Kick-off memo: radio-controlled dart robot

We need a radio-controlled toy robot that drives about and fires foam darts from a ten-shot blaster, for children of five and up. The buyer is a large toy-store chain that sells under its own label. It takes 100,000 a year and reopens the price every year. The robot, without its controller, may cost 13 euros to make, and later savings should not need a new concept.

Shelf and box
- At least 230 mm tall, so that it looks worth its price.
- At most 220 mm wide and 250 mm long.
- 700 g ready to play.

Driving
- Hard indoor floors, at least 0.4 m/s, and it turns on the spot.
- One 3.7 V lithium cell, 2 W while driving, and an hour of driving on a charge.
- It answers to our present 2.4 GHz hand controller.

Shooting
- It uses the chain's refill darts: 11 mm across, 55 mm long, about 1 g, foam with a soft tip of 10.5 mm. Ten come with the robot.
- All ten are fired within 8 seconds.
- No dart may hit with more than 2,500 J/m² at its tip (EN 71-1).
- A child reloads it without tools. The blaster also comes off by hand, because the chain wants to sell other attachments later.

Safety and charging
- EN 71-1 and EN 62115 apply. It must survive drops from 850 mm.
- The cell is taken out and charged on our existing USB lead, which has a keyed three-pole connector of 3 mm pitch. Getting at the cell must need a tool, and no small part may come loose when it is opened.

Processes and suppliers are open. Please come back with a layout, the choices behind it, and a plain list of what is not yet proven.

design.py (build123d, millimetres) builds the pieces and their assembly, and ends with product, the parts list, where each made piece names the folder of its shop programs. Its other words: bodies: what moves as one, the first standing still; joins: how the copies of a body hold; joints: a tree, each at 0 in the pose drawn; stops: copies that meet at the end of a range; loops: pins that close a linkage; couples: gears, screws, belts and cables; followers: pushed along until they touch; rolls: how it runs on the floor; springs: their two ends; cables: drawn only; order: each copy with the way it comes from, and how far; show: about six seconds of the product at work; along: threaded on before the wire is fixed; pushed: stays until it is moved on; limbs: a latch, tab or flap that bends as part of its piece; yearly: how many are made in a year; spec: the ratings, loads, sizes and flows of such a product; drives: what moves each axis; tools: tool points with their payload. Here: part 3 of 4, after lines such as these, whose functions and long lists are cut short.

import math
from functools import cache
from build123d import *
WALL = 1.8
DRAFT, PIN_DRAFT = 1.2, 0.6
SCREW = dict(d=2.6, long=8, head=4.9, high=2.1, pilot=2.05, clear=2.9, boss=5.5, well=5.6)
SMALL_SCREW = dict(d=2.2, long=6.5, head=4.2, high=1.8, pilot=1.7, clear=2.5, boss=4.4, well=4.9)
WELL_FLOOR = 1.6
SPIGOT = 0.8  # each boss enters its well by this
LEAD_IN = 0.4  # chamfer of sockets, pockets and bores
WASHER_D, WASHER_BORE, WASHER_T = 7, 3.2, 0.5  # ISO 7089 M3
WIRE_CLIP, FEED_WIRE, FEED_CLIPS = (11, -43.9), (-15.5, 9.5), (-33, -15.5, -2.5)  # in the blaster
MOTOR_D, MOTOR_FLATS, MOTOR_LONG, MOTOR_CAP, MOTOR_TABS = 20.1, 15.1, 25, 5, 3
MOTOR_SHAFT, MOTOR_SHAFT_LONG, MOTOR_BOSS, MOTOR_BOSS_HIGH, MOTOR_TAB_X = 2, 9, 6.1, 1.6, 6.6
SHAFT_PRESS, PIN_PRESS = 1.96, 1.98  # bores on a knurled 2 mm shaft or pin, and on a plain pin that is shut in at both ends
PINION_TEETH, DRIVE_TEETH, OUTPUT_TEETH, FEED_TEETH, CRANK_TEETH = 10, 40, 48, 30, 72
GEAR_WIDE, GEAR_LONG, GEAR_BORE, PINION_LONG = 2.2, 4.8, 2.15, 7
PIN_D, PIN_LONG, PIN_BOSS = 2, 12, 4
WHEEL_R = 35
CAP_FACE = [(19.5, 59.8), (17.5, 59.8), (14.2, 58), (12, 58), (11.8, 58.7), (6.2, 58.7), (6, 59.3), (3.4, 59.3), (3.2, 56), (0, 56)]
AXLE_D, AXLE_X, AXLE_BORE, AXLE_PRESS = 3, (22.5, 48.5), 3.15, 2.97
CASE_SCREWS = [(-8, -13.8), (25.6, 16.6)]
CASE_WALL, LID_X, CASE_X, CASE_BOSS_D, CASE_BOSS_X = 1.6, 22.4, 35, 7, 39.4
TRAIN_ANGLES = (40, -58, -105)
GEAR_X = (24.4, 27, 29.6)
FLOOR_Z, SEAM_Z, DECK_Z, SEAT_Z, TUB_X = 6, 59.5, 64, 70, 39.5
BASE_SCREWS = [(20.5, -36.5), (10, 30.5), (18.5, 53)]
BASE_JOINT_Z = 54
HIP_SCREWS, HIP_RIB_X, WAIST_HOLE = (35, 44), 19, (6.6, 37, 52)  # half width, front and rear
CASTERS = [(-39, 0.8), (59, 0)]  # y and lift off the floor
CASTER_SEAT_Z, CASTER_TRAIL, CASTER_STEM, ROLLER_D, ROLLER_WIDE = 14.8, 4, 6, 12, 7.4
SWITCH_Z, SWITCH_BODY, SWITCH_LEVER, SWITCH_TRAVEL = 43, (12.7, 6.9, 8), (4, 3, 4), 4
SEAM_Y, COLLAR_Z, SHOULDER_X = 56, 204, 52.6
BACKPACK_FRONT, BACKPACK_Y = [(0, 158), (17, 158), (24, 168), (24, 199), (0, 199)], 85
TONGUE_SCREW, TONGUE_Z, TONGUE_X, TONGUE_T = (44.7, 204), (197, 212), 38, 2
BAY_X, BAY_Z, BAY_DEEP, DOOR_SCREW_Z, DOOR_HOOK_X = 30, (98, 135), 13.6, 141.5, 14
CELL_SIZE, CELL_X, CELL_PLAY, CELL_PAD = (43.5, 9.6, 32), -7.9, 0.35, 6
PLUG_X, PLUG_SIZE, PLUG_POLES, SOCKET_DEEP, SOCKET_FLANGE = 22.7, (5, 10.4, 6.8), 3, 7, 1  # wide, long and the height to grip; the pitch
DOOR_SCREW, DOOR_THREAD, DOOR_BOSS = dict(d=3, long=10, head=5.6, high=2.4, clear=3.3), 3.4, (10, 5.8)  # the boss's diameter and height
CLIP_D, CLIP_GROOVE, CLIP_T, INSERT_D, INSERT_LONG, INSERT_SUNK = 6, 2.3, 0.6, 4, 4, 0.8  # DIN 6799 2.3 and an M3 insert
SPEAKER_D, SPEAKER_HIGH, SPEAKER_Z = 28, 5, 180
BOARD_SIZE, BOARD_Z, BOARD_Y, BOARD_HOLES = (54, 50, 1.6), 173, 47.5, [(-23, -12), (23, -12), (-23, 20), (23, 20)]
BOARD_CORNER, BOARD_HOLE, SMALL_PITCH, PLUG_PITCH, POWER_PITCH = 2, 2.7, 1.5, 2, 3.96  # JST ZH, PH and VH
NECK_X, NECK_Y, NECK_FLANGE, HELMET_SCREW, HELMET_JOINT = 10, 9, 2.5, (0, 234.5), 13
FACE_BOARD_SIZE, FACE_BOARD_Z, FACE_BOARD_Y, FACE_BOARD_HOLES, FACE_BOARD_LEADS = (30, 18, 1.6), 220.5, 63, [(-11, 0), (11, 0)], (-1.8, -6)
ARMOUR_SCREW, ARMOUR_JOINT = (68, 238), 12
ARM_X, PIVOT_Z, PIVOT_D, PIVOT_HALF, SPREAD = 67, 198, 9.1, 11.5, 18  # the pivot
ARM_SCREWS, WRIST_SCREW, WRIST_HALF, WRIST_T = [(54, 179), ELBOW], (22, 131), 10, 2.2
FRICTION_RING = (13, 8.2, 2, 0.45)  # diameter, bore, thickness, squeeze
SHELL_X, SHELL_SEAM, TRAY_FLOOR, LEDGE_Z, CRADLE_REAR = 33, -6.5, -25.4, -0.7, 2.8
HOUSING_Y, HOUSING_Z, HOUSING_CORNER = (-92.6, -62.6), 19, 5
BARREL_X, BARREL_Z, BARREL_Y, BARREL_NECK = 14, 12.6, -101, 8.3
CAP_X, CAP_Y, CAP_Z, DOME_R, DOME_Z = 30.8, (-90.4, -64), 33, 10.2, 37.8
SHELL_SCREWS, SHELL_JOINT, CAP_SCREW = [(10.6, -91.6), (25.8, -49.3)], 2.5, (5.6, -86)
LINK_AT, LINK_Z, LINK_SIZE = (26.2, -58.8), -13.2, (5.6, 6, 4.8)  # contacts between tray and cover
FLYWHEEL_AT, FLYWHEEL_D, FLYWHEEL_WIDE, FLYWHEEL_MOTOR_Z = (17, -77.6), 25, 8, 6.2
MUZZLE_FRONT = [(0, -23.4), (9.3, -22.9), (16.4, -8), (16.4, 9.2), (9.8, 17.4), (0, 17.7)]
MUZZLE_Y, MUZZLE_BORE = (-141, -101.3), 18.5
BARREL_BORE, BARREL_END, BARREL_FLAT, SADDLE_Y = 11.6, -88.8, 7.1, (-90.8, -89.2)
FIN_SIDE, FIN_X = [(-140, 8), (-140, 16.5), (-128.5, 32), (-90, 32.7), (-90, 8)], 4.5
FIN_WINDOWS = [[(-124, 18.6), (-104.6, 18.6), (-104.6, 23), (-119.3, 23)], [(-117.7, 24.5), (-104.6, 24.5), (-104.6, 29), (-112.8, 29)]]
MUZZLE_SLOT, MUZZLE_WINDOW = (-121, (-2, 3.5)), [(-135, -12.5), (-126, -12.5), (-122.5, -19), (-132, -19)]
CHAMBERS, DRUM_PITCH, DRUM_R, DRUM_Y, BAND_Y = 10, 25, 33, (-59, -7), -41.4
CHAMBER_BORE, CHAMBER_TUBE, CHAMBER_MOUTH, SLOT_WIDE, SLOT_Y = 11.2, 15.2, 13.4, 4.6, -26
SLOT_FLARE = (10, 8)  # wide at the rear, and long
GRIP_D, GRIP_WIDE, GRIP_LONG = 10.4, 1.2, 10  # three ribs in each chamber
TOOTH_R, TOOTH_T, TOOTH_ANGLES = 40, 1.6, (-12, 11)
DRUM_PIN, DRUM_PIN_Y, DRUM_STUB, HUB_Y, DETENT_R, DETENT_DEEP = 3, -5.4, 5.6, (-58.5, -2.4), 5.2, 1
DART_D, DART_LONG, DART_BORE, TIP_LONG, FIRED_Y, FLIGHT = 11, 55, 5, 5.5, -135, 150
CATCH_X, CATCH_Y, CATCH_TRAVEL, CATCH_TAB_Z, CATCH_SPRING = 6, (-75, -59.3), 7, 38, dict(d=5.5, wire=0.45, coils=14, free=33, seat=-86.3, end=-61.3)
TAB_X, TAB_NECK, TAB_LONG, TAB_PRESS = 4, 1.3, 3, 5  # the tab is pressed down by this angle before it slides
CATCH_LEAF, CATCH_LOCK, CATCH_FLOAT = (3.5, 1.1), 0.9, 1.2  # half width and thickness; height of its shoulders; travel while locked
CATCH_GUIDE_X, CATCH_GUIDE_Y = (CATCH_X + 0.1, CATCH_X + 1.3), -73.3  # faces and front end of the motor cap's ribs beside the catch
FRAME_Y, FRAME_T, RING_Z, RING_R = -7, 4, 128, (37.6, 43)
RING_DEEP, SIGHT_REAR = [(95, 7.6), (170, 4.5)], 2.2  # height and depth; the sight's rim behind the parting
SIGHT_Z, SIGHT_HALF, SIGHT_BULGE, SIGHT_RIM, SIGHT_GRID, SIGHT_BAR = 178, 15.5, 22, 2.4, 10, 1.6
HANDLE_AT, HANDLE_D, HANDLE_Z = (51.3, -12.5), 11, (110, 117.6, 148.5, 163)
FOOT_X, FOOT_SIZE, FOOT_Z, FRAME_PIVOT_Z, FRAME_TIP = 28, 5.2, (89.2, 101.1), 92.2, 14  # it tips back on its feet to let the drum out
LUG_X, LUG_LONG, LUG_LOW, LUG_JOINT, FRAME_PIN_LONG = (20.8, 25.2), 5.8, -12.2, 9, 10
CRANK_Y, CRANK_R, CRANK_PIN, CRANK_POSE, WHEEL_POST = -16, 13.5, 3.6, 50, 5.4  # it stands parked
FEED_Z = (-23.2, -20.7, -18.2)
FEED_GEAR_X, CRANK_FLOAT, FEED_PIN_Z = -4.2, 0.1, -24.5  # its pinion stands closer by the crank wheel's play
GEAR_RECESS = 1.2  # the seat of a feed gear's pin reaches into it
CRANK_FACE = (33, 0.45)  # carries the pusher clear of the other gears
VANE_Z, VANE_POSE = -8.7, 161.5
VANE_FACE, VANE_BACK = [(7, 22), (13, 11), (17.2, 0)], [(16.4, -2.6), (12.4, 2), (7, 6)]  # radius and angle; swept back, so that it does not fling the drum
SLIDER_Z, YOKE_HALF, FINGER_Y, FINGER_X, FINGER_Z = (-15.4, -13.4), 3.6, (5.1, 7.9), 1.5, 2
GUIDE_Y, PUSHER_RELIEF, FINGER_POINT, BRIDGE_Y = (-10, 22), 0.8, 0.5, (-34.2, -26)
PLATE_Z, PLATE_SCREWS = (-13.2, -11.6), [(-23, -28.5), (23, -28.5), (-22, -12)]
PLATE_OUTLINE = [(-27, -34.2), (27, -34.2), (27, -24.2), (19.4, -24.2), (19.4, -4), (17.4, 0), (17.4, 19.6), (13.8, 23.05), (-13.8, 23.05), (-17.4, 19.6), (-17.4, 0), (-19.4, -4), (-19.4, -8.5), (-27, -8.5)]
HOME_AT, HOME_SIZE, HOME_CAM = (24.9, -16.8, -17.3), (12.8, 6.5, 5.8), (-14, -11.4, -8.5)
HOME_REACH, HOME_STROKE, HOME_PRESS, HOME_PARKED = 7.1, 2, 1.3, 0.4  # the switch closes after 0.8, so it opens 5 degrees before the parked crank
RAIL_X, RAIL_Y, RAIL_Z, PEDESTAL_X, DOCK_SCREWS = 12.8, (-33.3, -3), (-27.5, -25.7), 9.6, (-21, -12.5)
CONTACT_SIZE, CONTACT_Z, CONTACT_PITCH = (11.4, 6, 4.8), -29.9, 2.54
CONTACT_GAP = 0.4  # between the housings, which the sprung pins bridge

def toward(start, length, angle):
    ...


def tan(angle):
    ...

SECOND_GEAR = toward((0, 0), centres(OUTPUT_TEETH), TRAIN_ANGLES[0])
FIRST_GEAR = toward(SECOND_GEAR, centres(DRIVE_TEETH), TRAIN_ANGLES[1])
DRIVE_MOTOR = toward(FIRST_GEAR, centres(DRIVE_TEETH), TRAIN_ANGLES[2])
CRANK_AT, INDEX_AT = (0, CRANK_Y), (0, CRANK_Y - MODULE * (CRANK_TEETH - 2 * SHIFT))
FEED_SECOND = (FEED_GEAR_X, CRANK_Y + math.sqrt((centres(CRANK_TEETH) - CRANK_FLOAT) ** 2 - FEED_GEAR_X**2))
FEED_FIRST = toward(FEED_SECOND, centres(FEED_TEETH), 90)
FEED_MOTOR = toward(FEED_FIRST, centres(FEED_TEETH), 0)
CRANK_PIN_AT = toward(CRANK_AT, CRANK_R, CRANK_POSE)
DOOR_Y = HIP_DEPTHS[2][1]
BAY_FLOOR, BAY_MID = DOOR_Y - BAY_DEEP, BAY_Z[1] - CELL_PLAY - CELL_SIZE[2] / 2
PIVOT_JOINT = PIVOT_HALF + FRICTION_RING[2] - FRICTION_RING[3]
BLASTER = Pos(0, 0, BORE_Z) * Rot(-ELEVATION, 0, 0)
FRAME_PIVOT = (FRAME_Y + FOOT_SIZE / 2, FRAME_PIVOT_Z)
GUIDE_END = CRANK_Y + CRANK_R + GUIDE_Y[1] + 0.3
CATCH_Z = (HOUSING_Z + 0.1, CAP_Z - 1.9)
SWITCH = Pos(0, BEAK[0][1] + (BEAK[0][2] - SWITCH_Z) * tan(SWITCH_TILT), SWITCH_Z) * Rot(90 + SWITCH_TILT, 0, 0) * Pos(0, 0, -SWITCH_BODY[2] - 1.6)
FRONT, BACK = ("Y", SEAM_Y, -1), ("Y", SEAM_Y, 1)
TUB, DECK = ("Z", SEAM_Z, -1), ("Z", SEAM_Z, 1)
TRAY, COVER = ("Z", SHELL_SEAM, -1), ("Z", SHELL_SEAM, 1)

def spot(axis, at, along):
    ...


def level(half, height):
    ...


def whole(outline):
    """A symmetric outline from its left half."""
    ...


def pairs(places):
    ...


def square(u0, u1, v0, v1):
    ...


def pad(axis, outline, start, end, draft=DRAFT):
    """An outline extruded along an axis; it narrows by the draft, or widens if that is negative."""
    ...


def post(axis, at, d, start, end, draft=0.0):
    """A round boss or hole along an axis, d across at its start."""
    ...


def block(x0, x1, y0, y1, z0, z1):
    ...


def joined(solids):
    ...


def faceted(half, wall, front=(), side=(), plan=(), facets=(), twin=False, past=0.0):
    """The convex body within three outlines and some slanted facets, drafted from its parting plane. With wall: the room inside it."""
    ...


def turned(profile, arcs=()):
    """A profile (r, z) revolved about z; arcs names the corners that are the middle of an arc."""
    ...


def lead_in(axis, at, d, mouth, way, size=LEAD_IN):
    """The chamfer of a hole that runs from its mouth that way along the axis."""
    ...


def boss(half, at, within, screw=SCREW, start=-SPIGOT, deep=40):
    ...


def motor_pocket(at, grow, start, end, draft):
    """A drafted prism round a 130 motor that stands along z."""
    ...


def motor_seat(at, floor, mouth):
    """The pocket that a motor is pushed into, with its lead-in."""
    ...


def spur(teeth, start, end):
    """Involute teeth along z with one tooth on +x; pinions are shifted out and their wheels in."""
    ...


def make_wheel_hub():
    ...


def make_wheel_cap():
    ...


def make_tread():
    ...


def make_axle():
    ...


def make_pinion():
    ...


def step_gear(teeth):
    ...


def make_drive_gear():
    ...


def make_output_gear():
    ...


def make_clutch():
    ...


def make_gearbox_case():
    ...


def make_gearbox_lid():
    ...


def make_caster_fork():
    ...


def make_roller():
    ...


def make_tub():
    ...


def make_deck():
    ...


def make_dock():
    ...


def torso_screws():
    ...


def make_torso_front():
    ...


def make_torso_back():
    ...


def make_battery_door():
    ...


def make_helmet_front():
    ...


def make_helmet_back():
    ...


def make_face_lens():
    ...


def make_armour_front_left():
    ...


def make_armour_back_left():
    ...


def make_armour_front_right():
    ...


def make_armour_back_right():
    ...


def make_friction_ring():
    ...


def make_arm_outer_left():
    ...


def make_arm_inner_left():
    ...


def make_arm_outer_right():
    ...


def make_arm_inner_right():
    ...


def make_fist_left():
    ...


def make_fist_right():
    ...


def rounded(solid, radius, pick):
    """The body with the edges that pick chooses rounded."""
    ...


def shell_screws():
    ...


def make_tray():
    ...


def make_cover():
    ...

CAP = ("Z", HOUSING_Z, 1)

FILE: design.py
def cap_bodies(wall):
    box = faceted(CAP, wall, front=square(-CAP_X, CAP_X, 0, CAP_Z + 0.06 * wall), side=square(*CAP_Y, 0, 60))
    r, top = DOME_R - 0.7 * wall, DOME_Z - 0.75 * wall
    dome = turned([(0, 28), (r + 0.1, 28), (r, top - 2.9 + 0.5 * wall), (r - 2, top - 1.6 + 0.1 * wall), (r / 2, top - 0.5), (1, top), (0, top)], arcs=[4])
    return [rounded(box, 4.5 - wall, lambda at, upright: upright and at.Y < -80), *(Pos(*at) * dome for at in pairs([FLYWHEEL_AT]))]


def catch_notch():
    return pad("Z", square(-CATCH_X - 0.4, CATCH_X + 0.4, CAP_Y[1] - 3, CAP_Y[1] + 1), HOUSING_Z - 1, CAP_Z - 1.7, 0.6)


def make_motor_cap():
    tab, neck, front, end = TAB_X + 0.2, TAB_NECK + 0.2, CATCH_Y[0], CATCH_Y[0] - CATCH_TRAVEL - 0.4
    mouth = CATCH_GUIDE_X[0] + LEAD_IN
    with BuildPart() as cap:
        add(joined(cap_bodies(0)))
        add(joined(cap_bodies(WALL)), mode=Mode.SUBTRACT)
        add([boss(CAP, at, cap_bodies(WALL / 2)[0], SMALL_SCREW, 0) for at in pairs([CAP_SCREW])])
        add([pad("Z", square(x - 2, x + 2, CAP_Y[0] + 1, y - 1.2), HOUSING_Z, CAP_Z - 1, -PIN_DRAFT) for x, y in pairs([CAP_SCREW])])
        add(catch_notch(), mode=Mode.SUBTRACT)
        add([pad("Z", square(*(way * x for x in CATCH_GUIDE_X), CATCH_GUIDE_Y, CAP_Y[1] - 1), CAP_Z - 1, HOUSING_Z, PIN_DRAFT) for way in (1, -1)])  # guide the catch
        add(pad("Z", square(-mouth, mouth, CATCH_GUIDE_Y - 1, CAP_Y[1] - 0.4), HOUSING_Z, HOUSING_Z + 2, 15), mode=Mode.SUBTRACT)  # their lead-in
        slot = [(0, end), (neck, end), (neck, front - CATCH_FLOAT), (tab, front - CATCH_FLOAT), (tab, front + 3.6), (0, front + 3.6)]
        add(pad("Z", whole(slot), CAP_Z - 2, CAP_Z + 1, 0), mode=Mode.SUBTRACT)  # its step locks the catch
        add([block(x - 0.5, x + 0.5, CAP_Y[0] - 1, CAP_Y[0] + 1, CAP_Z - 1, CAP_Z + 1) for x in (-8, 8)], mode=Mode.SUBTRACT)
    return cap.part


def leaf_slits():
    return [pad("Y", square(way * CATCH_LEAF[0], way * (CATCH_LEAF[0] + 1.1), CATCH_Z[1] - CATCH_LEAF[1] - 1.6, CATCH_Z[1] + 0.3), CATCH_Y[0], CATCH_SPRING["end"], 0.5) for way in (1, -1)]


def make_catch():
    """The tab stands on a leaf. Until it is pressed down, its shoulders meet the cap and keep the drum on its pin."""
    (front, rear), (low, top), (leaf, thick) = CATCH_Y, CATCH_Z, CATCH_LEAF
    nose, lock, wings = HUB_Y[0] + DETENT_DEEP - 0.15, top + 0.1 + CATCH_LOCK, CAP_Z + 1.4
    tab = [(0, top - 0.5), (leaf - 0.1, top - 0.5), (leaf - 0.1, lock), (TAB_NECK, lock), (TAB_NECK, wings), (TAB_X, wings), (TAB_X, CATCH_TAB_Z - 1.2), (TAB_X - 1.2, CATCH_TAB_Z), (0, CATCH_TAB_Z)]
    with BuildPart() as catch:  # only its tab is seen
        add(pad("Y", square(-CATCH_X, CATCH_X, low, top), front, rear, 0.5))
        add(pad("Y", whole(tab), front, front + TAB_LONG))
        add(post("Y", (0, DRUM_PITCH), DRUM_STUB, rear, rear + 3.8, 1))
        add(pad("Z", whole([(0, rear - 0.5), (0.9, rear - 0.5), (0.9, nose - 0.62), (0.17, nose), (0, nose)]), DRUM_PITCH + DETENT_R - 0.8, DRUM_PITCH + DETENT_R + 0.8, 0))
        add([pad("Y", square(-3.1, 3.1, low + 1.5, top - thick - 1), front, CATCH_SPRING["end"], 0.5), post("Y", (0, DRUM_PITCH), 2.8, front, rear + 2.5)], mode=Mode.SUBTRACT)
        add([pad("Y", square(-leaf - 1.1, leaf + 1.1, top - thick - 1.6, top - thick - 0.1), front, CATCH_SPRING["end"], 0.5), *leaf_slits()], mode=Mode.SUBTRACT)
    return catch.part

def make_catch_spring():
    with BuildPart() as spring:
        with BuildSketch():
            Circle(CATCH_SPRING["d"] / 2)
            Circle(CATCH_SPRING["d"] / 2 - CATCH_SPRING["wire"], mode=Mode.SUBTRACT)
        extrude(amount=CATCH_SPRING["end"] - CATCH_SPRING["seat"])
    return spring.part


def make_flywheel():
    r, w = FLYWHEEL_D / 2, FLYWHEEL_WIDE / 2
    with BuildPart() as wheel:
        add(turned([(SHAFT_PRESS / 2, -w), (r - 0.4, -w), (r, -w + 0.4), (r - 0.07, w), (r - 1.7, w), (r - 1.85, -w + 1.6), (2.8, -w + 1.6), (2.7, w), (SHAFT_PRESS / 2 + LEAD_IN, w), (SHAFT_PRESS / 2, w - LEAD_IN)]))
    return wheel.part


def make_drum():
    """Along z: the muzzle end is +z, so z = -y of the blaster; a chamber lies on +y."""
    front, rear, belt = -DRUM_Y[0], -DRUM_Y[1], -BAND_Y
    face, places = front - 1.2, [toward((0, 0), DRUM_PITCH, 90 + 360 * k / CHAMBERS) for k in range(CHAMBERS)]
    turns = [Rot(0, 0, 360 * k / CHAMBERS) for k in range(CHAMBERS)]
    hub_front, hub_rear = -HUB_Y[0], -HUB_Y[1]
    with BuildPart() as drum:
        add(turned([(DRUM_R, belt), (DRUM_R - 0.2, front), (DRUM_R - 1.4, front), (DRUM_R - 1.45, front - 3), (7.2, front - 3), (7, hub_front), (DRUM_STUB / 2 + 0.1, hub_front), (DRUM_STUB / 2 - 0.5, hub_rear + 3.2), (AXLE_BORE / 2, hub_rear + 3.2), (AXLE_BORE / 2, hub_rear + LEAD_IN), (AXLE_BORE / 2 + LEAD_IN, hub_rear), (4, hub_rear), (4.6, front - 4.8), (20.8, front - 4.8), (21.3, rear + 3), (26.2, rear + 3), (26.6, belt)]))
        add([post("Z", at, CHAMBER_TUBE, front - 3, end, 0.65) for at in places for end in (rear, face)])
        tooth = [toward((0, 0), r, 90 - a) for r, a in ((DRUM_R - 1, TOOTH_ANGLES[0]), (TOOTH_R, TOOTH_ANGLES[0]), (TOOTH_R - 0.3, TOOTH_ANGLES[0] + 2), (TOOTH_R - 2.6, -1), (DRUM_R, TOOTH_ANGLES[1]), (DRUM_R - 1, TOOTH_ANGLES[1]))]
        outline = Wire([*(Edge.make_line(tooth[k], tooth[(k + 1) % 6]) for k in (4, 5, 0, 1)), Edge.make_three_point_arc(*tooth[2:5])])
        add([turn * Pos(0, 0, belt) * Solid.extrude(Face(outline), (0, 0, TOOTH_T)) for turn in turns])
        bore = turned([(0, rear - 1), (CHAMBER_BORE / 2 + 0.35, rear - 1), (CHAMBER_BORE / 2, belt), (CHAMBER_BORE / 2 + 0.15, face - 4), (CHAMBER_MOUTH / 2 - 0.4, face - 3.5), (CHAMBER_MOUTH / 2 - 0.3, front + 1), (0, front + 1)])
        rib = pad("Y", [(GRIP_D / 2, belt), (6, belt - GRIP_LONG), (7, belt), (6, belt + GRIP_LONG)], -GRIP_WIDE / 2, GRIP_WIDE / 2, 0)
        chamber = Pos(*places[0]) * (bore - [Rot(0, 0, 30 + 120 * k) * rib for k in range(3)])  # ribs grip the foam
        add([turn * chamber for turn in turns], mode=Mode.SUBTRACT)
        (wide, long), slot = SLOT_FLARE, SLOT_WIDE / 2
        flare = pad("Y", [(-wide / 2, rear), (wide / 2, rear), (slot, rear + long), (-slot, rear + long)], DRUM_PITCH, 36, 0)
        add([turn * flare for turn in turns], mode=Mode.SUBTRACT)  # leads the pusher's finger in
        add([turn * pad("Z", square(-SLOT_WIDE / 2, SLOT_WIDE / 2, DRUM_PITCH, 36), -SLOT_Y, rear - 1, -2) for turn in turns], mode=Mode.SUBTRACT)
        add([turn * post("Z", toward((0, 0), 29.2, 108), 4.2, belt - 0.1, front - 4.8, 0.6) for turn in turns], mode=Mode.SUBTRACT)  # cored
        notch = pad("Y", [(-1.35, hub_front + 0.1), (0, hub_front - DETENT_DEEP), (1.35, hub_front + 0.1)], DETENT_R - 1.1, 7.4, 0)
        add([turn * notch for turn in turns], mode=Mode.SUBTRACT)  # detent
    return drum.part


def make_dart_body():
    with BuildPart() as foam:
        with BuildSketch():
            Circle(DART_D / 2)
            Circle(DART_BORE / 2, mode=Mode.SUBTRACT)
        extrude(amount=DART_LONG - TIP_LONG)
    return foam.part


def make_dart_tip():
    r, stem = DART_D / 2 - 0.25, DART_BORE / 2 - 0.03
    with BuildPart() as tip:  # its stem and hollow
        add(turned([(1.2, -4), (stem - 0.1, -4), (stem, 0), (r, 0), (r - 0.1, 2.2), (r - 1.6, 4.5), (1, TIP_LONG), (0, TIP_LONG), (0, 2.5), (1.1, 2.5)], arcs=[5]))
    return tip.part


MUZZLE = ("Y", MUZZLE_Y[1], -1)


def muzzle_bodies(wall):
    front = MUZZLE_Y[0]
    return [
        faceted(MUZZLE, wall, front=MUZZLE_FRONT, side=[(front, 40), (front, -8), (front + 8, -40), (-90, -40), (-90, 40)], twin=True),
        faceted(MUZZLE, wall * 0.8, side=FIN_SIDE, front=square(-FIN_X, FIN_X, 0, 40)),
    ]


def muzzle_windows(way):
    """What side cores leave open: the windows, and the flats by which the shells hold the barrel."""
    flat = block(way * BARREL_FLAT, way * 32, BARREL_Y - 0.03, BARREL_Y + WALL + 0.22, -5, 5)
    return [*(pad("X", outline, way * 1, way * 32, -DRAFT) for outline in FIN_WINDOWS), pad("X", MUZZLE_WINDOW, way * 6, way * 32, -DRAFT), flat]


def muzzle_slots():
    return [pad("Y", square(way * (MUZZLE_BORE / 2 + 2.4), way * 20, *MUZZLE_SLOT[1]), MUZZLE_SLOT[0], MUZZLE_Y[0] - 1, -DRAFT) for way in (1, -1)]


def muzzle_heel():
    rear = MUZZLE_Y[1]
    return pad("X", [(rear - 3, -25), (rear + 0.5, -14.5), (rear + 0.5, -25)], -20, 20, 0)


def make_muzzle():
    (front, rear), r, neck, guide = MUZZLE_Y, MUZZLE_BORE / 2, BARREL_NECK, BARREL_BORE / 2
    along = lambda profile: Rot(90, 0, 0) * turned([(radius, -y) for radius, y in profile])
    with BuildPart() as muzzle:
        add(joined(muzzle_bodies(0)))
        add(pad("Y", square(-FIN_X - 0.8, FIN_X + 0.8, 30.6, 33.2), rear, -129, 0.6))
        add(joined(muzzle_bodies(WALL)), mode=Mode.SUBTRACT)
        add(along([(0, front + 1), (r + 1.7, front + 1), (r + 1.3, front + 22), (neck + 0.1, front + 28), (neck - 0.1, BARREL_END), (0, BARREL_END)]))  # the barrel
        add(along([(0, front - 1), (r, front - 1), (r - 0.4, front + 21), (guide + 0.3, front + 28), (guide, BARREL_END - 2), (guide + 1.2, BARREL_END), (0, BARREL_END)]), mode=Mode.SUBTRACT)
        add([muzzle_heel(), *muzzle_slots(), *muzzle_windows(1), *muzzle_windows(-1)], mode=Mode.SUBTRACT)
        add([pad("Y", square(-2.5, 2.5, *z), y, front - 1, -DRAFT) for z, y in (((11.5, 19), front + 0.8), ((-17, -11.5), front + 1.9))], mode=Mode.SUBTRACT)
    return muzzle.part


FRAME = ("Y", FRAME_Y, -1)


def handle_bodies(wall):
    (x, y), r, (low, grip, head, top) = HANDLE_AT, HANDLE_D / 2, HANDLE_Z
    stick = faceted(FRAME, wall, front=square(x - r, x + r, low + 2 - wall / 4, head + 5), side=square(y - r, 0, 90, 170))
    return [
        rounded(stick, r - 0.6 - wall, lambda at, upright: upright and at.Y < y),
        faceted(FRAME, wall, front=[(x - r - 0.6, head), (x + r + 0.6, head), (x + r + 0.6, top - 2), (x + r - 1.5, top), (x - r + 1.5, top), (x - r - 0.6, top - 2)], side=[(0, 140), (y - r - 1, 140), (y - r - 1, head + 4), (y - r + 1.5, top + 1), (0, top + 1)]),
        faceted(FRAME, wall, front=[(38, low + 1), (x + 2, low), (x + r + 0.6, low + 2), (x + r + 0.6, grip - 2.7), (44, grip), (40.5, grip)], side=[(0, 100), (y - r + 5, 100), (y - r - 0.5, grip), (0, grip + 1)]),
    ]


def sight_outline(inset, y):
    h, b = SIGHT_HALF - inset, SIGHT_BULGE - inset
    at = lambda x, z: Vector(x, y, SIGHT_Z + z)
    w = SIGHT_HALF - 0.6 * inset
    return Wire([Edge.make_line(at(-w, h), at(w, h)), Edge.make_three_point_arc(at(w, h), at(b, 0), at(w, -h)), Edge.make_line(at(w, -h), at(-w, -h)), Edge.make_three_point_arc(at(-w, -h), at(-b, 0), at(-w, h))])


def foot_hole(way):
    return post("X", FRAME_PIVOT, GEAR_BORE, way * (FOOT_X - FOOT_SIZE / 2 - 0.3), way * 75)


def make_frame():
    (x, y), (low, _, head, top), r = HANDLE_AT, HANDLE_Z, HANDLE_D / 2
    rear = FRAME_Y + RING_DEEP[0][1]
    with BuildPart() as left:
        ring = post("Y", (0, RING_Z), 2 * RING_R[1], FRAME_Y, rear, DRAFT) - post("Y", (0, RING_Z), 2 * RING_R[0], FRAME_Y, rear, -DRAFT)
        taper = pad("X", [*((FRAME_Y + deep, z) for z, deep in RING_DEEP), *((FRAME_Y, z) for z, _ in RING_DEEP[::-1])], 0, 60, 0)
        add(ring & pad("Y", square(14, 50, 80, SIGHT_Z - SIGHT_HALF + 4), FRAME_Y, rear) & taper & pad("Y", square(0, 60, FOOT_Z[1], 200), FRAME_Y, rear))
        add(pad("Y", square(FOOT_X - FOOT_SIZE / 2, FOOT_X + FOOT_SIZE / 2, FOOT_Z[0], FOOT_Z[1] + 2), FRAME_Y, FRAME_Y + FOOT_SIZE, PIN_DRAFT))  # foot
        add(foot_hole(1), mode=Mode.SUBTRACT)
        add(joined(handle_bodies(0)))
        add(pad("Y", square(x - r + 0.5, x + r - 0.5, head + 0.4, head + 3), y, y - r - 7.5, 3))  # trigger guard
        add(pad("X", [(y - r + 2, head + 2), (y - r - 4.5, head + 2), (y - r - 0.5, top - 2.5), (y - r + 2, top - 2.5)], x - 1.9, x + 1.9, 0) & pad("Y", square(x - 1.9, x + 1.9, head, top), y, y - 12))
        add(joined(handle_bodies(1.6)), mode=Mode.SUBTRACT)
        add(pad("Y", [(x - 8, low + 0.8), (x + 1.8, low + 0.15), (x + 1.8, low + 1.6), (x - 8, low + 2.25)], FRAME_Y, FRAME_Y + 11, 0.6))  # heel under the fist
    with BuildPart() as frame:
        add(left.part)
        mirror(about=Plane.YZ)
        for deep in (-FRAME_T, SIGHT_REAR):
            slim, face = abs(deep) * tan(DRAFT), FRAME_Y + deep
            add(Solid.make_loft([sight_outline(0, FRAME_Y), sight_outline(slim, face)]) - Solid.make_loft([sight_outline(SIGHT_RIM, FRAME_Y), sight_outline(SIGHT_RIM - slim, face)]))
        with BuildSketch(Plane((0, FRAME_Y, SIGHT_Z), x_dir=(1, 0, 0), z_dir=(0, -1, 0))):
            RectangleRounded(2 * SIGHT_GRID + SIGHT_BAR, 2 * SIGHT_GRID + SIGHT_BAR, 3)
            RectangleRounded(2 * SIGHT_GRID - SIGHT_BAR, 2 * SIGHT_GRID - SIGHT_BAR, 3 - SIGHT_BAR, mode=Mode.SUBTRACT)
            Rectangle(2 * SIGHT_BULGE - SIGHT_RIM, SIGHT_BAR)
            Rectangle(SIGHT_BAR, 2 * SIGHT_HALF - SIGHT_RIM)
            Circle(1.8)
        extrude(amount=2.8)
    return frame.part


# Feed
def make_feed_gear():
    with BuildPart() as gear:
        add(step_gear(FEED_TEETH))
        add(post("Z", (0, 0), PIN_BOSS + 0.6, 0, GEAR_RECESS, DRAFT), mode=Mode.SUBTRACT)
    return gear.part


def feed_wheel(mark, face=0.0):
    """The dimples of the two wheels are set facing each other, which times the drum to the pusher."""
    low = FEED_Z[2]
    with BuildPart() as wheel:
        add(spur(CRANK_TEETH, low, low + GEAR_WIDE))
        add(post("Z", (0, 0), WHEEL_POST + 3.6, low, TRAY_FLOOR + WALL + 0.1, DRAFT))
        if face:
            add(post("Z", (0, 0), CRANK_FACE[0], low + GEAR_WIDE, low + GEAR_WIDE + face, 30))
        add(post("Z", toward((0, 0), 15, mark), 1.4, low + GEAR_WIDE + face, low + GEAR_WIDE + face - 0.3, 20), mode=Mode.SUBTRACT)
        add(post("Z", (0, 0), WHEEL_POST + 0.25, TRAY_FLOOR, 0), mode=Mode.SUBTRACT)
    return wheel.part


def make_crank_wheel():
    with BuildPart() as wheel:
        add(feed_wheel(-90 - CRANK_POSE, CRANK_FACE[1]))
        add(post("Z", (CRANK_R, 0), CRANK_PIN, FEED_Z[2] + 1, SLIDER_Z[1] - 0.2))
    return wheel.part


def make_index_wheel():
    with BuildPart() as wheel:  # its vane sweeps one tooth of the drum on while the pusher is withdrawn
        add(feed_wheel(90 - INDEX_TURN))
        face, back = ([toward((0, 0), *corner) for corner in flank] for flank in (VANE_FACE, VANE_BACK))
        with BuildSketch(Plane.XY.offset(FEED_Z[2] + GEAR_WIDE)):
            with BuildLine():
                ThreePointArc(*face)
                Line(face[-1], back[0])
                ThreePointArc(*back)
                Line(back[-1], face[0])
            make_face()
        extrude(amount=VANE_Z - FEED_Z[2] - GEAR_WIDE, dir=(0, 0, 1))
    return wheel.part


def make_pusher():
    """A Scotch yoke on a long guide rib; its slot's middle is the origin."""
    (low, top), slot, reach, cam = SLIDER_Z, CRANK_PIN / 2 + 0.1, CRANK_R + CRANK_PIN / 2 + 0.2, HOME_AT[0] - HOME_REACH + HOME_PRESS
    (nose, tail), (face, back), w, point = GUIDE_Y, FINGER_Y, FINGER_X, FINGER_POINT
    with BuildPart() as pusher:
        with BuildSketch(Plane.XY.offset(low)):
            h, x = YOKE_HALF, reach + 1.6
            Polygon((-x, -h), (-4, -h), (-4, nose), (4, nose), (4, -h), (x - 3, -h), (x - 3, HOME_CAM[0]), (cam, HOME_CAM[0]), (cam, HOME_CAM[1]), (x, HOME_CAM[2]), (x, h), (w, h), (w, tail), (-w, tail), (-w, h), (-x, h), align=None)
            SlotOverall(2 * reach, 2 * slot, mode=Mode.SUBTRACT)
        extrude(amount=top - low)
        add(block(-w, w, nose, tail, top, PLATE_Z[1] - 0.2))
        add(pad("Z", [(point - w, face), (w - point, face), (w, face + point), (w, back), (-w, back), (-w, face + point)], PLATE_Z[1] - 0.2, FINGER_Z, 0.5))
        for ramp in ([(-h - 0.5, low), (nose, low + PUSHER_RELIEF), (nose, low)], [(back - 1.5, low), (back, low + PUSHER_RELIEF), (tail, low + PUSHER_RELIEF), (tail, low)]):  # nose and tail ride over the gears
            add(pad("X", ramp, -5, 5, 0), mode=Mode.SUBTRACT)
    return pusher.part


def guide_slot():
    """Open above where the finger runs, and bridged before and behind."""
    half = FINGER_X + 0.15
    return [block(-half, half, BRIDGE_Y[0], GUIDE_END, *PLATE_Z), block(-half, half, BRIDGE_Y[1], FEED_MOTOR[1] - 4, PLATE_Z[1], PLATE_Z[1] + 8)]


def make_feed_plate():
    low, top = PLATE_Z
    with BuildPart() as plate:
        add(pad("Z", PLATE_OUTLINE, low, top, 0))
        add(pad("Z", square(-4, 4, *BRIDGE_Y), top, top + 1.4))
        add(motor_pocket(FEED_MOTOR, 1.45, top, top + 8, 0.6) - motor_seat(FEED_MOTOR, top, top + 8))
        for at, z in ((FEED_FIRST, FEED_Z[0]), (FEED_SECOND, FEED_Z[1])):
            add(post("Z", at, PIN_BOSS, low, z + GEAR_LONG + 0.2, DRAFT))
            add([post("Z", at, PIN_D + 0.05, -20, top - 0.7), lead_in("Z", at, PIN_D + 0.05, z + GEAR_LONG + 0.2, 1, 0.3)], mode=Mode.SUBTRACT)
        add([post("Z", FEED_MOTOR, 6.5, low, top), *(post("Z", at, SMALL_SCREW["clear"], low, top) for at in PLATE_SCREWS)], mode=Mode.SUBTRACT)
        add([*guide_slot(), block(-20, FEED_WIRE[0] + 0.8, FEED_WIRE[1] - 1.3, FEED_WIRE[1] + 1.3, low, top)], mode=Mode.SUBTRACT)
    return plate.part


# Boards
def bare_board(size, holes):
    with BuildPart() as board:
        with BuildSketch():
            RectangleRounded(*size[:2], BOARD_CORNER)
            with Locations(*holes):
                Circle(BOARD_HOLE / 2, mode=Mode.SUBTRACT)
        extrude(amount=size[2])
    return board.part


def make_main_board():
    return bare_board(BOARD_SIZE, BOARD_HOLES)


def make_face_board():
    return bare_board(FACE_BOARD_SIZE, FACE_BOARD_HOLES)


# Bought parts
def pan_screw(size, point=1.6):
    r, head, long, high = size["d"] / 2, size["head"] / 2, size["long"], size["high"]
    with BuildPart() as screw:
        add(turned([(0, -long), (max(r - point * r, 0.2), -long), (r, point * r - long), (r, 0), (head, 0), (head, high / 2), (0.88 * head, 0.8 * high), (0.66 * head, high), (0, high)], arcs=[6]))
        with BuildSketch(Plane.XY.offset(high)):
            Rectangle(2 * r, 0.55)
            Rectangle(0.55, 2 * r)
        extrude(amount=-0.6 * high, mode=Mode.SUBTRACT)
    return screw.part


def make_screw():
    return pan_screw(SCREW)


def make_long_screw():
    return pan_screw(dict(SCREW, long=12))


def make_small_screw():
    return pan_screw(SMALL_SCREW)


def make_door_screw():
    groove = -DOOR_BOSS[1]
    with BuildPart() as screw:
        add(pan_screw(DOOR_SCREW, 0.2))
        add(post("Z", (0, 0), 4, groove, groove - CLIP_T - 0.05) - post("Z", (0, 0), CLIP_GROOVE, groove, groove - 1), mode=Mode.SUBTRACT)
    return screw.part


def make_door_clip():
    with BuildPart() as clip:
        with BuildSketch():
            Circle(CLIP_D / 2)
            Circle(CLIP_GROOVE / 2, mode=Mode.SUBTRACT)
            with Locations((CLIP_D / 2, 0)):
                Rectangle(CLIP_D, 0.84 * CLIP_GROOVE, mode=Mode.SUBTRACT)
        extrude(amount=CLIP_T)
    return clip.part


def make_door_insert():
    with BuildPart() as insert:
        add(post("Z", (0, 0), INSERT_D, 0, -INSERT_LONG))
        add(post("Z", (0, 0), DOOR_SCREW["d"], 0, -INSERT_LONG), mode=Mode.SUBTRACT)
    return insert.part


def make_washer():
    with BuildPart() as washer:
        with BuildSketch():
            Circle(WASHER_D / 2)
            Circle(WASHER_BORE / 2, mode=Mode.SUBTRACT)
        extrude(amount=WASHER_T)
    return washer.part


def make_pin(d=PIN_D, long=PIN_LONG):
    with BuildPart() as pin:
        add(post("Z", (0, 0), d, 0, long))
        chamfer(pin.edges().filter_by(GeomType.CIRCLE), d / 10)
    return pin.part


def make_motor():
    with BuildPart() as motor:
        add(motor_pocket((0, 0), 0, 0, MOTOR_CAP - MOTOR_LONG, 0))
        fillet(motor.faces().sort_by(Axis.Z)[-1].edges(), 0.9)
        add(motor_pocket((0, 0), -0.5, MOTOR_CAP - MOTOR_LONG, -MOTOR_LONG, 0))
        add(post("Z", (0, 0), MOTOR_BOSS, MOTOR_BOSS_HIGH, -MOTOR_LONG - MOTOR_TABS / 2))
        add([block(x - 0.2, x + 0.2, -1, 1, -MOTOR_LONG, -MOTOR_LONG - MOTOR_TABS) for x in (MOTOR_TAB_X, -MOTOR_TAB_X)])
        add(post("Z", (0, 0), MOTOR_SHAFT + 0.04, 2, -2.6), mode=Mode.SUBTRACT)
        add(post("Z", (MOTOR_TAB_X, 3), 1.6, -MOTOR_LONG, 0.3 - MOTOR_LONG), mode=Mode.SUBTRACT)  # marks the plus tab
    return motor.part


def make_motor_shaft():
    with BuildPart() as shaft:
        add(post("Z", (0, 0), MOTOR_SHAFT, -2.5, MOTOR_SHAFT_LONG))
        chamfer(shaft.edges().group_by(Axis.Z)[-1], 0.2)
    return shaft.part


def make_cell():
    with BuildPart() as cell:
        Box(*CELL_SIZE)
        fillet(cell.edges().filter_by(Axis.X), 2)
    return cell.part


def make_cell_pad():
    with BuildPart() as cushion:  # the door squeezes it by a third
        Box(CELL_SIZE[0] - 10, CELL_PAD, CELL_SIZE[2] - 10)
    return cushion.part


def make_cell_socket():
    wide, long = (size / 2 for size in PLUG_SIZE[:2])
    with BuildPart() as socket:  # its flange lies on the bay's floor, and two ears snap behind it
        add([block(-wide, wide, -long, long, -SOCKET_DEEP, 0), block(-wide - 1, wide + 1, -long - 1, long + 1, 0, SOCKET_FLANGE)])
        add([pad("X", [(way * long, -1.65), (way * (long + 0.5), -1.65), (way * long, -5)], -1.5, 1.5, 0) for way in (1, -1)])
        add(block(0.6 - wide, wide - 0.6, 0.6 - long, long - 0.6, -4, SOCKET_FLANGE), mode=Mode.SUBTRACT)
    return socket.part


def make_cell_plug():
    wide, long = (size / 2 for size in PLUG_SIZE[:2])
    with BuildPart() as plug:
        add([block(0.58 - wide, wide - 0.58, 0.6 - long, long - 0.6, -4, SOCKET_FLANGE), block(-wide, wide, -long, long, SOCKET_FLANGE, SOCKET_FLANGE + PLUG_SIZE[2])])
    return plug.part


def make_speaker():
    r = SPEAKER_D / 2
    with BuildPart() as speaker:
        add(turned([(0, -SPEAKER_HIGH), (6.75, -SPEAKER_HIGH), (6.75, -3.1), (11.4, -3.1), (12, -1.1), (r, -1.1), (r, 0), (r - 2, 0), (r - 2, -0.5), (4.8, -1.8), (0, -0.8)]))
        add(block(-2.5, 2.5, -10.7, -7.1, -3.8, -3))
    return speaker.part


def make_switch():
    long, wide, high = SWITCH_BODY
    with BuildPart() as body:
        add(block(-long / 2, long / 2, -wide / 2, wide / 2, 0, high))
        add([block(x - 0.6, x + 0.6, -0.2, 0.2, -3.2, 0) for x in (-4.7, 0, 4.7)])
        run, across = (SWITCH_LEVER[0] + SWITCH_TRAVEL) / 2, SWITCH_LEVER[1] / 2 + 0.1
        add(block(-run, run, -across, across, high - 1, high), mode=Mode.SUBTRACT)
    return body.part


def make_switch_lever():
    long, wide, high = SWITCH_LEVER
    with BuildPart() as lever:
        add(block(-SWITCH_TRAVEL / 2 - long / 2, -SWITCH_TRAVEL / 2 + long / 2, -wide / 2, wide / 2, SWITCH_BODY[2] - 0.95, SWITCH_BODY[2] + high))
    return lever.part


def make_home_switch():
    long, high, thick = HOME_SIZE
    with BuildPart() as case:
        add(block(-long / 2, long / 2, -1.5, high - 1.5, 0, thick))
        add([block(x - 0.25, x + 0.25, -5, -1.5, thick / 2 - 0.6, thick / 2 + 0.6) for x in (-5.08, 0, 5.08)])
        add([*(post("Z", (x, 0), 2, 0, thick) for x in (-3.25, 3.25)), post("Y", (1.5, thick / 2), 1.7, 1.4, 6)], mode=Mode.SUBTRACT)
    return case.part


def make_home_plunger():
    with BuildPart() as plunger:  # it rests on the cam's ramp
        add(post("Y", (1.5, HOME_SIZE[2] / 2), 1.6, HOME_REACH - HOME_PARKED - 3.5, HOME_REACH - HOME_PARKED))
        fillet(plunger.edges().group_by(Axis.Y)[-1], 0.6)
    return plunger.part


def contact_block(size, poles, sprung):
    long, deep, high = size
    with BuildPart() as contacts:  # the face lies on y = 0
        add(block(-long / 2, long / 2, 0, deep, -high / 2, high / 2))
        add([post("Y", ((k - (poles - 1) / 2) * CONTACT_PITCH, 0), 1 if sprung else 1.8, 0.1 - CONTACT_GAP if sprung else -0.1, 0) for k in range(poles)])
    return contacts.part


def make_dock_contacts():
    return contact_block(CONTACT_SIZE, 4, False)


def make_blaster_contacts():
    return contact_block(CONTACT_SIZE, 4, True)


def make_cover_contacts():
    return contact_block(LINK_SIZE, 2, False)


def make_tray_contacts():
    return contact_block(LINK_SIZE, 2, True)


# Where the copies stand
def meshed(angle, teeth, other, direction):
    """The angle of a gear of other teeth that meshes, in that direction, with one that stands at angle."""
    return direction + 180 + 180 / other - (angle - direction) * teeth / other


def bearing_on(axis, at, along, way):
    """A screw's place: its head bears there, and looks that way along the axis."""
    return Plane(spot(axis, at, along), spot(axis, (1, 0), 0), spot(axis, (0, 0), way)).location


def in_well(half, at, start=0.0, spigot=SPIGOT):
    return bearing_on(half[0], at, level(half, start + spigot + WELL_FLOOR), half[2])


def heading(a, b):
    return math.degrees(math.atan2(b[1] - a[1], b[0] - a[0]))


LEFT_AXLE = Plane((0, 0, WHEEL_R), x_dir=(0, 1, 0), z_dir=(1, 0, 0)).location
AXLES = [LEFT_AXLE, Rot(0, 0, 180) * LEFT_AXLE]
SECOND_TURN = meshed(0, OUTPUT_TEETH, PINION_TEETH, TRAIN_ANGLES[0])
FIRST_TURN = meshed(SECOND_TURN, DRIVE_TEETH, PINION_TEETH, TRAIN_ANGLES[1])
MOTOR_TURN = meshed(FIRST_TURN, DRIVE_TEETH, PINION_TEETH, TRAIN_ANGLES[2])
FEED_SECOND_TURN = meshed(CRANK_POSE, CRANK_TEETH, PINION_TEETH, heading(CRANK_AT, FEED_SECOND))
FEED_FIRST_TURN = meshed(FEED_SECOND_TURN, FEED_TEETH, PINION_TEETH, 90)
FEED_MOTOR_TURN = meshed(FEED_FIRST_TURN, FEED_TEETH, PINION_TEETH, 0)
INDEX_TURN = VANE_POSE + math.remainder(meshed(CRANK_POSE, CRANK_TEETH, CRANK_TEETH, -90) - VANE_POSE, 360 / CRANK_TEETH)
MOTORS = [*(axle * Pos(*DRIVE_MOTOR, LID_X) for axle in AXLES), *(BLASTER * Pos(*at, FLYWHEEL_MOTOR_Z) * Rot(180, 0, 0) for at in pairs([FLYWHEEL_AT])), BLASTER * Pos(*FEED_MOTOR, PLATE_Z[1]) * Rot(180, 0, 180)]
FORKS = [Pos(0, y, lift) * Rot(0, 0, 180 * (y > 0)) for y, lift in CASTERS]
STEM_TOP = CASTER_SEAT_Z + 7.4
DRUM = BLASTER * Pos(0, 0, DRUM_PITCH) * Rot(90, 0, 0)
DART_TAIL = -DRUM_Y[0] - DART_LONG
DARTS = [BLASTER * Pos(0, FIRED_Y + DART_LONG, 0) * Rot(90, 0, 0), *(DRUM * Pos(*toward((0, 0), DRUM_PITCH, 360 * k / CHAMBERS - 90), DART_TAIL) for k in range(1, CHAMBERS))]
MAIN_BOARD = Plane((0, BOARD_Y, BOARD_Z), x_dir=(-1, 0, 0), z_dir=(0, 1, 0)).location
FACE_BOARD = Plane((0, FACE_BOARD_Y, FACE_BOARD_Z), x_dir=(1, 0, 0), z_dir=(0, -1, 0)).location
HOME = BLASTER * Pos(*HOME_AT) * Rot(0, 0, 90)
SPEAKER = Plane((0, BACKPACK_Y - WALL - 1, SPEAKER_Z), x_dir=(-1, 0, 0), z_dir=(0, 1, 0)).location
PLUG = bearing_on("Y", (PLUG_X, sum(BAY_Z) / 2), BAY_FLOOR, 1)
DOOR_HEAD = bearing_on("Y", (0, DOOR_SCREW_Z), DOOR_Y + DOOR_BOSS[1], 1)
INDEX_TOP = FEED_Z[2] + GEAR_WIDE + 0.2


def in_arm(way, at, spigot=SPIGOT):
    return in_well(("X", way * ARM_X, -way), at, spigot=spigot)


if __name__ == "__main__":
    hub, cap, tread, axle, pinion, drive_gear, feed_gear = make_wheel_hub(), make_wheel_cap(), make_tread(), make_axle(), make_pinion(), make_drive_gear(), make_feed_gear()
    output_gear, clutch, case, lid, fork, roller, ring = make_output_gear(), make_clutch(), make_gearbox_case(), make_gearbox_lid(), make_caster_fork(), make_roller(), make_friction_ring()
    flywheel, dart, tip, frame_pin = make_flywheel(), make_dart_body(), make_dart_tip(), make_pin(PIN_D, FRAME_PIN_LONG)
    screw, small_screw, washer, pin, motor, shaft = make_screw(), make_small_screw(), make_washer(), make_pin(), make_motor(), make_motor_shaft()
    long_screw, cover_contacts, tray_contacts, here = make_long_screw(), make_cover_contacts(), make_tray_contacts(), Location()
    assembly = Compound(children=[
        here * make_tub(),  # Tub-1
        here * make_deck(),  # Deck-1
        here * make_dock(),  # Dock-1
        *[in_well(TUB, at, SEAM_Z - BASE_JOINT_Z) * screw for at in pairs(BASE_SCREWS)],  # Base screw
        *[bearing_on("Z", (0, y), DECK_Z - WALL, -1) * small_screw for y in DOCK_SCREWS],  # Dock screw
        *[bearing_on("Z", at, SEAT_Z - WALL, -1) * small_screw for at in pairs([(HIP_RIB_X, y) for y in HIP_SCREWS])],  # Hip screw
        SWITCH * make_switch(),  # Power switch-1
        SWITCH * make_switch_lever(),  # Power switch lever-1
        *[place * hub for place in AXLES],  # Wheel hub
        *[place * cap for place in AXLES],  # Wheel cap
        *[place * tread for place in AXLES],  # Tread
        *[place * Pos(0, 0, CAP_FACE[-1][1]) * small_screw for place in AXLES],  # Wheel screw
        *[place * axle for place in AXLES],  # Axle
        *[place * Pos(0, 0, GEAR_X[2]) * clutch for place in AXLES],  # Clutch
        *[place * Pos(0, 0, GEAR_X[2]) * output_gear for place in AXLES],  # Output gear

        *[place * Pos(*at, x) * Rot(0, 0, turn) * drive_gear for place in AXLES for at, x, turn in ((FIRST_GEAR, GEAR_X[0], FIRST_TURN), (SECOND_GEAR, GEAR_X[1], SECOND_TURN))],  # Drive gear
        *[place * Pos(*at, CASE_X - PIN_LONG) * pin for place in AXLES for at in (FIRST_GEAR, SECOND_GEAR)],  # Gear pin
        *[place * case for place in AXLES],  # Gearbox case
        *[place * lid for place in AXLES],  # Gearbox lid
        *[place * bearing_on("Z", at, LID_X, -1) * small_screw for place in AXLES for at in CASE_SCREWS],  # Gearbox screw
        *[place * motor for place in MOTORS],  # Motor
        *[place * shaft for place in MOTORS],  # Motor shaft
        *[place * Pos(*DRIVE_MOTOR, GEAR_X[0]) * Rot(0, 0, MOTOR_TURN) * pinion for place in AXLES],  # Pinion
        BLASTER * Pos(*FEED_MOTOR, FEED_Z[0]) * Rot(0, 0, FEED_MOTOR_TURN) * pinion,  # Pinion-3
        *[place * fork for place in FORKS],  # Caster fork
        *[place * Pos(0, -CASTER_TRAIL, ROLLER_D / 2) * Rot(0, 90, 0) * roller for place in FORKS],  # Roller
        *[place * Pos(-PIN_LONG / 2, -CASTER_TRAIL, ROLLER_D / 2) * Rot(0, 90, 0) * pin for place in FORKS],  # Roller pin
        *[place * Pos(0, 0, STEM_TOP) * washer for place in FORKS],  # Washer
        *[place * Pos(0, 0, STEM_TOP + WASHER_T) * screw for place in FORKS],  # Caster screw
        here * make_torso_front(),  # Torso front-1
        here * make_torso_back(),  # Torso back-1
        *[in_well(BACK, at, -joint) * screw for at, joint in torso_screws()],  # Torso screw
        *[bearing_on("Y", at, SEAM_Y + TONGUE_T + WELL_FLOOR, 1) * long_screw for at in pairs([TONGUE_SCREW])],  # Shoulder screw
        here * make_battery_door(),  # Battery door-1
        DOOR_HEAD * make_door_screw(),  # Door screw-1
        DOOR_HEAD * Pos(0, 0, -DOOR_BOSS[1] - CLIP_T - 0.02) * make_door_clip(),  # Door clip-1
        bearing_on("Y", (0, DOOR_SCREW_Z), DOOR_Y - INSERT_SUNK, 1) * make_door_insert(),  # Door insert-1
        Pos(CELL_X, DOOR_Y - CELL_SIZE[1] / 2, BAY_MID) * make_cell(),  # Cell-1
        Pos(CELL_X, BAY_FLOOR + CELL_PAD / 2, BAY_MID) * make_cell_pad(),  # Cell pad-1
        PLUG * make_cell_socket(),  # Cell socket-1
        PLUG * make_cell_plug(),  # Cell plug-1
        SPEAKER * make_speaker(),  # Speaker-1
        MAIN_BOARD * make_main_board(),  # Main board-1
        *[MAIN_BOARD * Pos(*at, BOARD_SIZE[2]) * small_screw for at in BOARD_HOLES],  # Board screw
        here * make_helmet_front(),  # Helmet front-1
        here * make_helmet_back(),  # Helmet back-1
        here * make_face_lens(),  # Face lens-1
        in_well(BACK, HELMET_SCREW, -HELMET_JOINT) * small_screw,  # Helmet screw-1
        FACE_BOARD * make_face_board(),  # Face board-1
        *[FACE_BOARD * Pos(*at, FACE_BOARD_SIZE[2]) * small_screw for at in FACE_BOARD_HOLES],  # Board screw
        here * make_armour_front_left(),  # Armour front left-1
        here * make_armour_back_left(),  # Armour back left-1
        here * make_armour_front_right(),  # Armour front right-1
        here * make_armour_back_right(),  # Armour back right-1
        *[in_well(BACK, at, -ARMOUR_JOINT) * screw for at in pairs([ARMOUR_SCREW])],  # Armour screw
        *[in_well(BACK, at, -PIVOT_JOINT) * screw for at in pairs([(ARM_X, PIVOT_Z)])],  # Pivot screw
        *[bearing_on("Y", at, SEAM_Y - PIVOT_HALF + FRICTION_RING[3] / 2, -1) * ring for at in pairs([(ARM_X, PIVOT_Z)])],  # Friction ring
        here * make_arm_outer_left(),  # Arm outer left-1
        here * make_arm_inner_left(),  # Arm inner left-1
        here * make_fist_left(),  # Fist left-1
        here * make_arm_outer_right(),  # Arm outer right-1
        here * make_arm_inner_right(),  # Arm inner right-1
        here * make_fist_right(),  # Fist right-1
        *[in_arm(way, at) * screw for way in (1, -1) for at in ARM_SCREWS],  # Arm screw
        *[in_arm(way, WRIST_SCREW, 0) * long_screw for way in (1, -1)],  # Wrist screw
        BLASTER * make_tray(),  # Tray-1
        BLASTER * make_cover(),  # Cover-1
        BLASTER * make_motor_cap(),  # Motor cap-1
        BLASTER * make_muzzle(),  # Muzzle-1
        here * make_frame(),  # Frame-1
        *[bearing_on("X", FRAME_PIVOT, way * (FOOT_X + FOOT_SIZE / 2 - 0.1), -way) * frame_pin for way in (1, -1)],  # Frame pin
        *[BLASTER * in_well(TRAY, at, start) * small_screw for at, _, start in shell_screws()],  # Blaster screw
        *[BLASTER * bearing_on("Z", at, HOUSING_Z - WALL, -1) * small_screw for at in pairs([CAP_SCREW])],  # Cap screw
        *[BLASTER * Pos(*at) * flywheel for at in pairs([FLYWHEEL_AT])],  # Flywheel
        BLASTER * make_catch(),  # Catch-1
        BLASTER * Pos(0, CATCH_SPRING["end"], DRUM_PITCH) * Rot(90, 0, 0) * make_catch_spring(),  # Catch spring-1
        DRUM * make_drum(),  # Drum-1
        BLASTER * Pos(0, DRUM_PIN_Y + PIN_LONG, DRUM_PITCH) * Rot(90, 0, 0) * make_pin(DRUM_PIN),  # Drum pin-1
        *[place * dart for place in DARTS],  # Dart body
        *[place * Pos(0, 0, DART_LONG - TIP_LONG) * tip for place in DARTS],  # Dart tip
        *[BLASTER * Pos(*at, z) * Rot(0, 0, turn) * feed_gear for at, z, turn in ((FEED_FIRST, FEED_Z[0], FEED_FIRST_TURN), (FEED_SECOND, FEED_Z[1], FEED_SECOND_TURN))],  # Feed gear
        *[BLASTER * Pos(*at, FEED_PIN_Z) * pin for at in (FEED_FIRST, FEED_SECOND)],  # Feed pin
        BLASTER * Pos(*CRANK_AT) * Rot(0, 0, CRANK_POSE) * make_crank_wheel(),  # Crank wheel-1
        BLASTER * Pos(*INDEX_AT) * Rot(0, 0, INDEX_TURN) * make_index_wheel(),  # Index wheel-1
        BLASTER * Pos(*INDEX_AT, INDEX_TOP) * washer,  # Washer-3
        BLASTER * Pos(*INDEX_AT, INDEX_TOP + WASHER_T) * screw,  # Index screw-1
        BLASTER * Pos(0, CRANK_PIN_AT[1]) * make_pusher(),  # Pusher-1
        BLASTER * make_feed_plate(),  # Feed plate-1
        *[BLASTER * Pos(*at, PLATE_Z[1]) * small_screw for at in PLATE_SCREWS],  # Plate screw
        HOME * make_home_switch(),  # Home switch-1
        HOME * make_home_plunger(),  # Home switch plunger-1
        BLASTER * Pos(0, RAIL_Y[0], CONTACT_Z) * make_dock_contacts(),  # Dock contacts-1
        BLASTER * Pos(0, RAIL_Y[0] - CONTACT_GAP, CONTACT_Z) * Rot(0, 0, 180) * make_blaster_contacts(),  # Blaster contacts-1
        *[BLASTER * Pos(*at, LINK_Z) * Rot(0, 0, 90) * Rot(90, 0, 0) * cover_contacts for at in pairs([LINK_AT])],  # Cover contacts
        *[BLASTER * Pos(*at, LINK_Z - CONTACT_GAP) * Rot(0, 0, 90) * Rot(-90, 0, 0) * tray_contacts for at in pairs([LINK_AT])],  # Tray contacts
    ])


def bought(names, what, **more):
    return {name: {"bought": what, **more} for name in names}


BLACK, GREY, RED, WHITE = "#1d1d1f plastic", "#97989b plastic", "#d3161f plastic", "white plastic"
ACETAL = "acetal (POM)"
GROUPS = [
    ("ABS", BLACK, ["Tub", "Deck", "Dock", "Torso front", "Torso back", "Battery door", "Helmet front", "Helmet back", "Armour front left", "Armour back left", "Armour front right", "Armour back right"]),
    ("ABS", GREY, ["Wheel hub", "Wheel cap", "Arm outer left", "Arm inner left", "Arm outer right", "Arm inner right", "Fist left", "Fist right", "Tray", "Cover", "Motor cap", "Feed plate"]),
    ("ABS", RED, ["Muzzle", "Frame", "Drum"]),
    (ACETAL, WHITE, ["Gearbox case", "Gearbox lid", "Pinion", "Clutch", "Output gear", "Caster fork", "Roller", "Flywheel", "Catch", "Crank wheel"]),
    ("PA6", WHITE, ["Drive gear", "Feed gear", "Index wheel", "Pusher"]),
    ("TPE", "#2b2b2d rubber", ["Tread"]),
    ("TPE", "#ff9448 rubber", ["Dart tip"]),
    ("PC", "#2fa8f0 plastic", ["Face lens"]),
    ("foam", "#2f47a8 foam", ["Dart body"]),
    ("rubber NBR", "black rubber", ["Friction ring"]),
    ("bolt steel 23MnB4", "zinc steel", ["Axle"]),
    ("spring steel", "steel", ["Catch spring"]),
    ("FR4", "green", ["Main board", "Face board"]),
]
MOTOR_NAME = "small brushed DC motor 130, 3.7 V, 13000 rpm, 1.65 A stalled, clockwise at the shaft with plus on the marked tab, knurled shaft, 100 nF suppressor"
SWITCH_NAME = "slide switch SPDT, 12.7 x 6.9, 4 mm travel, lever 4, 3 A"
HOME_NAME = "detector switch with pin plunger, 2 mm stroke, 0.3 N, 13 x 6, 0.1 A"
PIECES = {
    **{name: {"folder": name.lower().replace(" ", "_"), "material": material, "finish": finish} for material, finish, names in GROUPS for name in names},
    **bought(["Base screw", "Caster screw", "Torso screw", "Armour screw", "Pivot screw", "Arm screw", "Index screw"], "TAPPING 2.6x8"),
    **bought(["Shoulder screw", "Wrist screw"], "TAPPING 2.6x12"),
    **bought(["Door screw"], "captive pan head screw M3 x 10, grooved for its clip", material="steel", finish="zinc steel", grams=0.85, threads=[{"male": True, "d": 3, "pitch": 0.5, "from": [0, 0, DOOR_THREAD - DOOR_SCREW["long"]], "to": [0, 0, -DOOR_SCREW["long"]]}]),
    **bought(["Door clip"], "DIN6799 2.3"),
    **bought(["Door insert"], "INSERT M3x4"),
    **bought(["Wheel screw", "Dock screw", "Hip screw", "Gearbox screw", "Board screw", "Helmet screw", "Blaster screw", "Cap screw", "Plate screw"], "TAPPING 2.2x6.5"),
    **bought(["Gear pin"], "ISO2338 2x12"),
    **bought(["Frame pin"], "pin 2 x 10, knurled at one end", material="steel", finish="steel", grams=0.24),
    **bought(["Feed pin", "Roller pin"], "pin 2 x 12, knurled at one end", material="steel", finish="steel", grams=0.29),
    **bought(["Drum pin"], "half-length knurled pin 3 x 12", material="steel", finish="steel", grams=0.65),
    **bought(["Washer"], "ISO7089 M3"),
    **bought(["Motor"], MOTOR_NAME, material="steel", finish="zinc steel", grams=16.6),
    **bought(["Motor shaft"], MOTOR_NAME, material="steel", finish="steel", grams=0.27),
    **bought(["Power switch"], SWITCH_NAME, material="zinc steel", finish="zinc steel", grams=1.54),
    **bought(["Power switch lever"], SWITCH_NAME, material="pom", finish="black plastic", grams=0.3),
    **bought(["Home switch"], HOME_NAME, material="pbt", finish="black plastic", grams=0.5),
    **bought(["Home switch plunger"], HOME_NAME, material="pbt", finish="red plastic", grams=0.01),
    **bought(["Cell"], "lithium polymer cell 803040 in a hard plastic case, 3.7 V, 750 mAh, 15 C, with protection board and thermistor", material="plastic case, lithium polymer", finish="black plastic", grams=22),
    **bought(["Cell pad"], "self-adhesive foam pad 6 mm", material="foam", finish="black foam", grams=0.2),
    **bought(["Cell socket"], "snap-in panel socket, 3 poles, 3 mm pitch, keyed, 8.5 A", material="PA6", finish=WHITE, grams=0.5),
    **bought(["Cell plug"], "cable plug, 3 poles, 3 mm pitch, keyed, 8.5 A", material="PA6", finish=WHITE, grams=0.6),
    **bought(["Speaker"], "mylar loudspeaker, 28 mm, 16 ohm, 0.5 W", material="zinc steel", finish="zinc steel", grams=5.5),
    **bought(["Dock contacts"], "contact pad connector, 4 poles, 2.54 mm, 5 A", material="PA6", finish=WHITE, grams=0.6),
    **bought(["Blaster contacts"], "spring pin connector, 4 poles, 2.54 mm, 5 A", material="PA6", finish=WHITE, grams=0.7),
    **bought(["Cover contacts"], "contact pad connector, 2 poles, 2.54 mm, 3 A", material="PA6", finish=WHITE, grams=0.3),
    **bought(["Tray contacts"], "spring pin connector, 2 poles, 2.54 mm, 3 A", material="PA6", finish=WHITE, grams=0.35),
}


def copies(name, *numbers):
    return [f"{name}-{n}" for n in numbers]


def each(number, *names):
    return [f"{name}-{number}" for name in names]


def listed(vector):
    return [round(v, 4) + 0.0 for v in vector]


def point(place, *at):
    return listed((place * Pos(*at)).position)


def way(place, *along):
    return listed((place * Pos(*along)).position - place.position)


def hinge(name, on, place, *, sense=1, **more):
    """A hinge about the z axis of a place; it moves the body of the same name."""
    return {"name": name, "type": "hinge", "on": on, "moves": name, "at": point(place, 0, 0, 0), "axis": way(place, 0, 0, sense), **more}
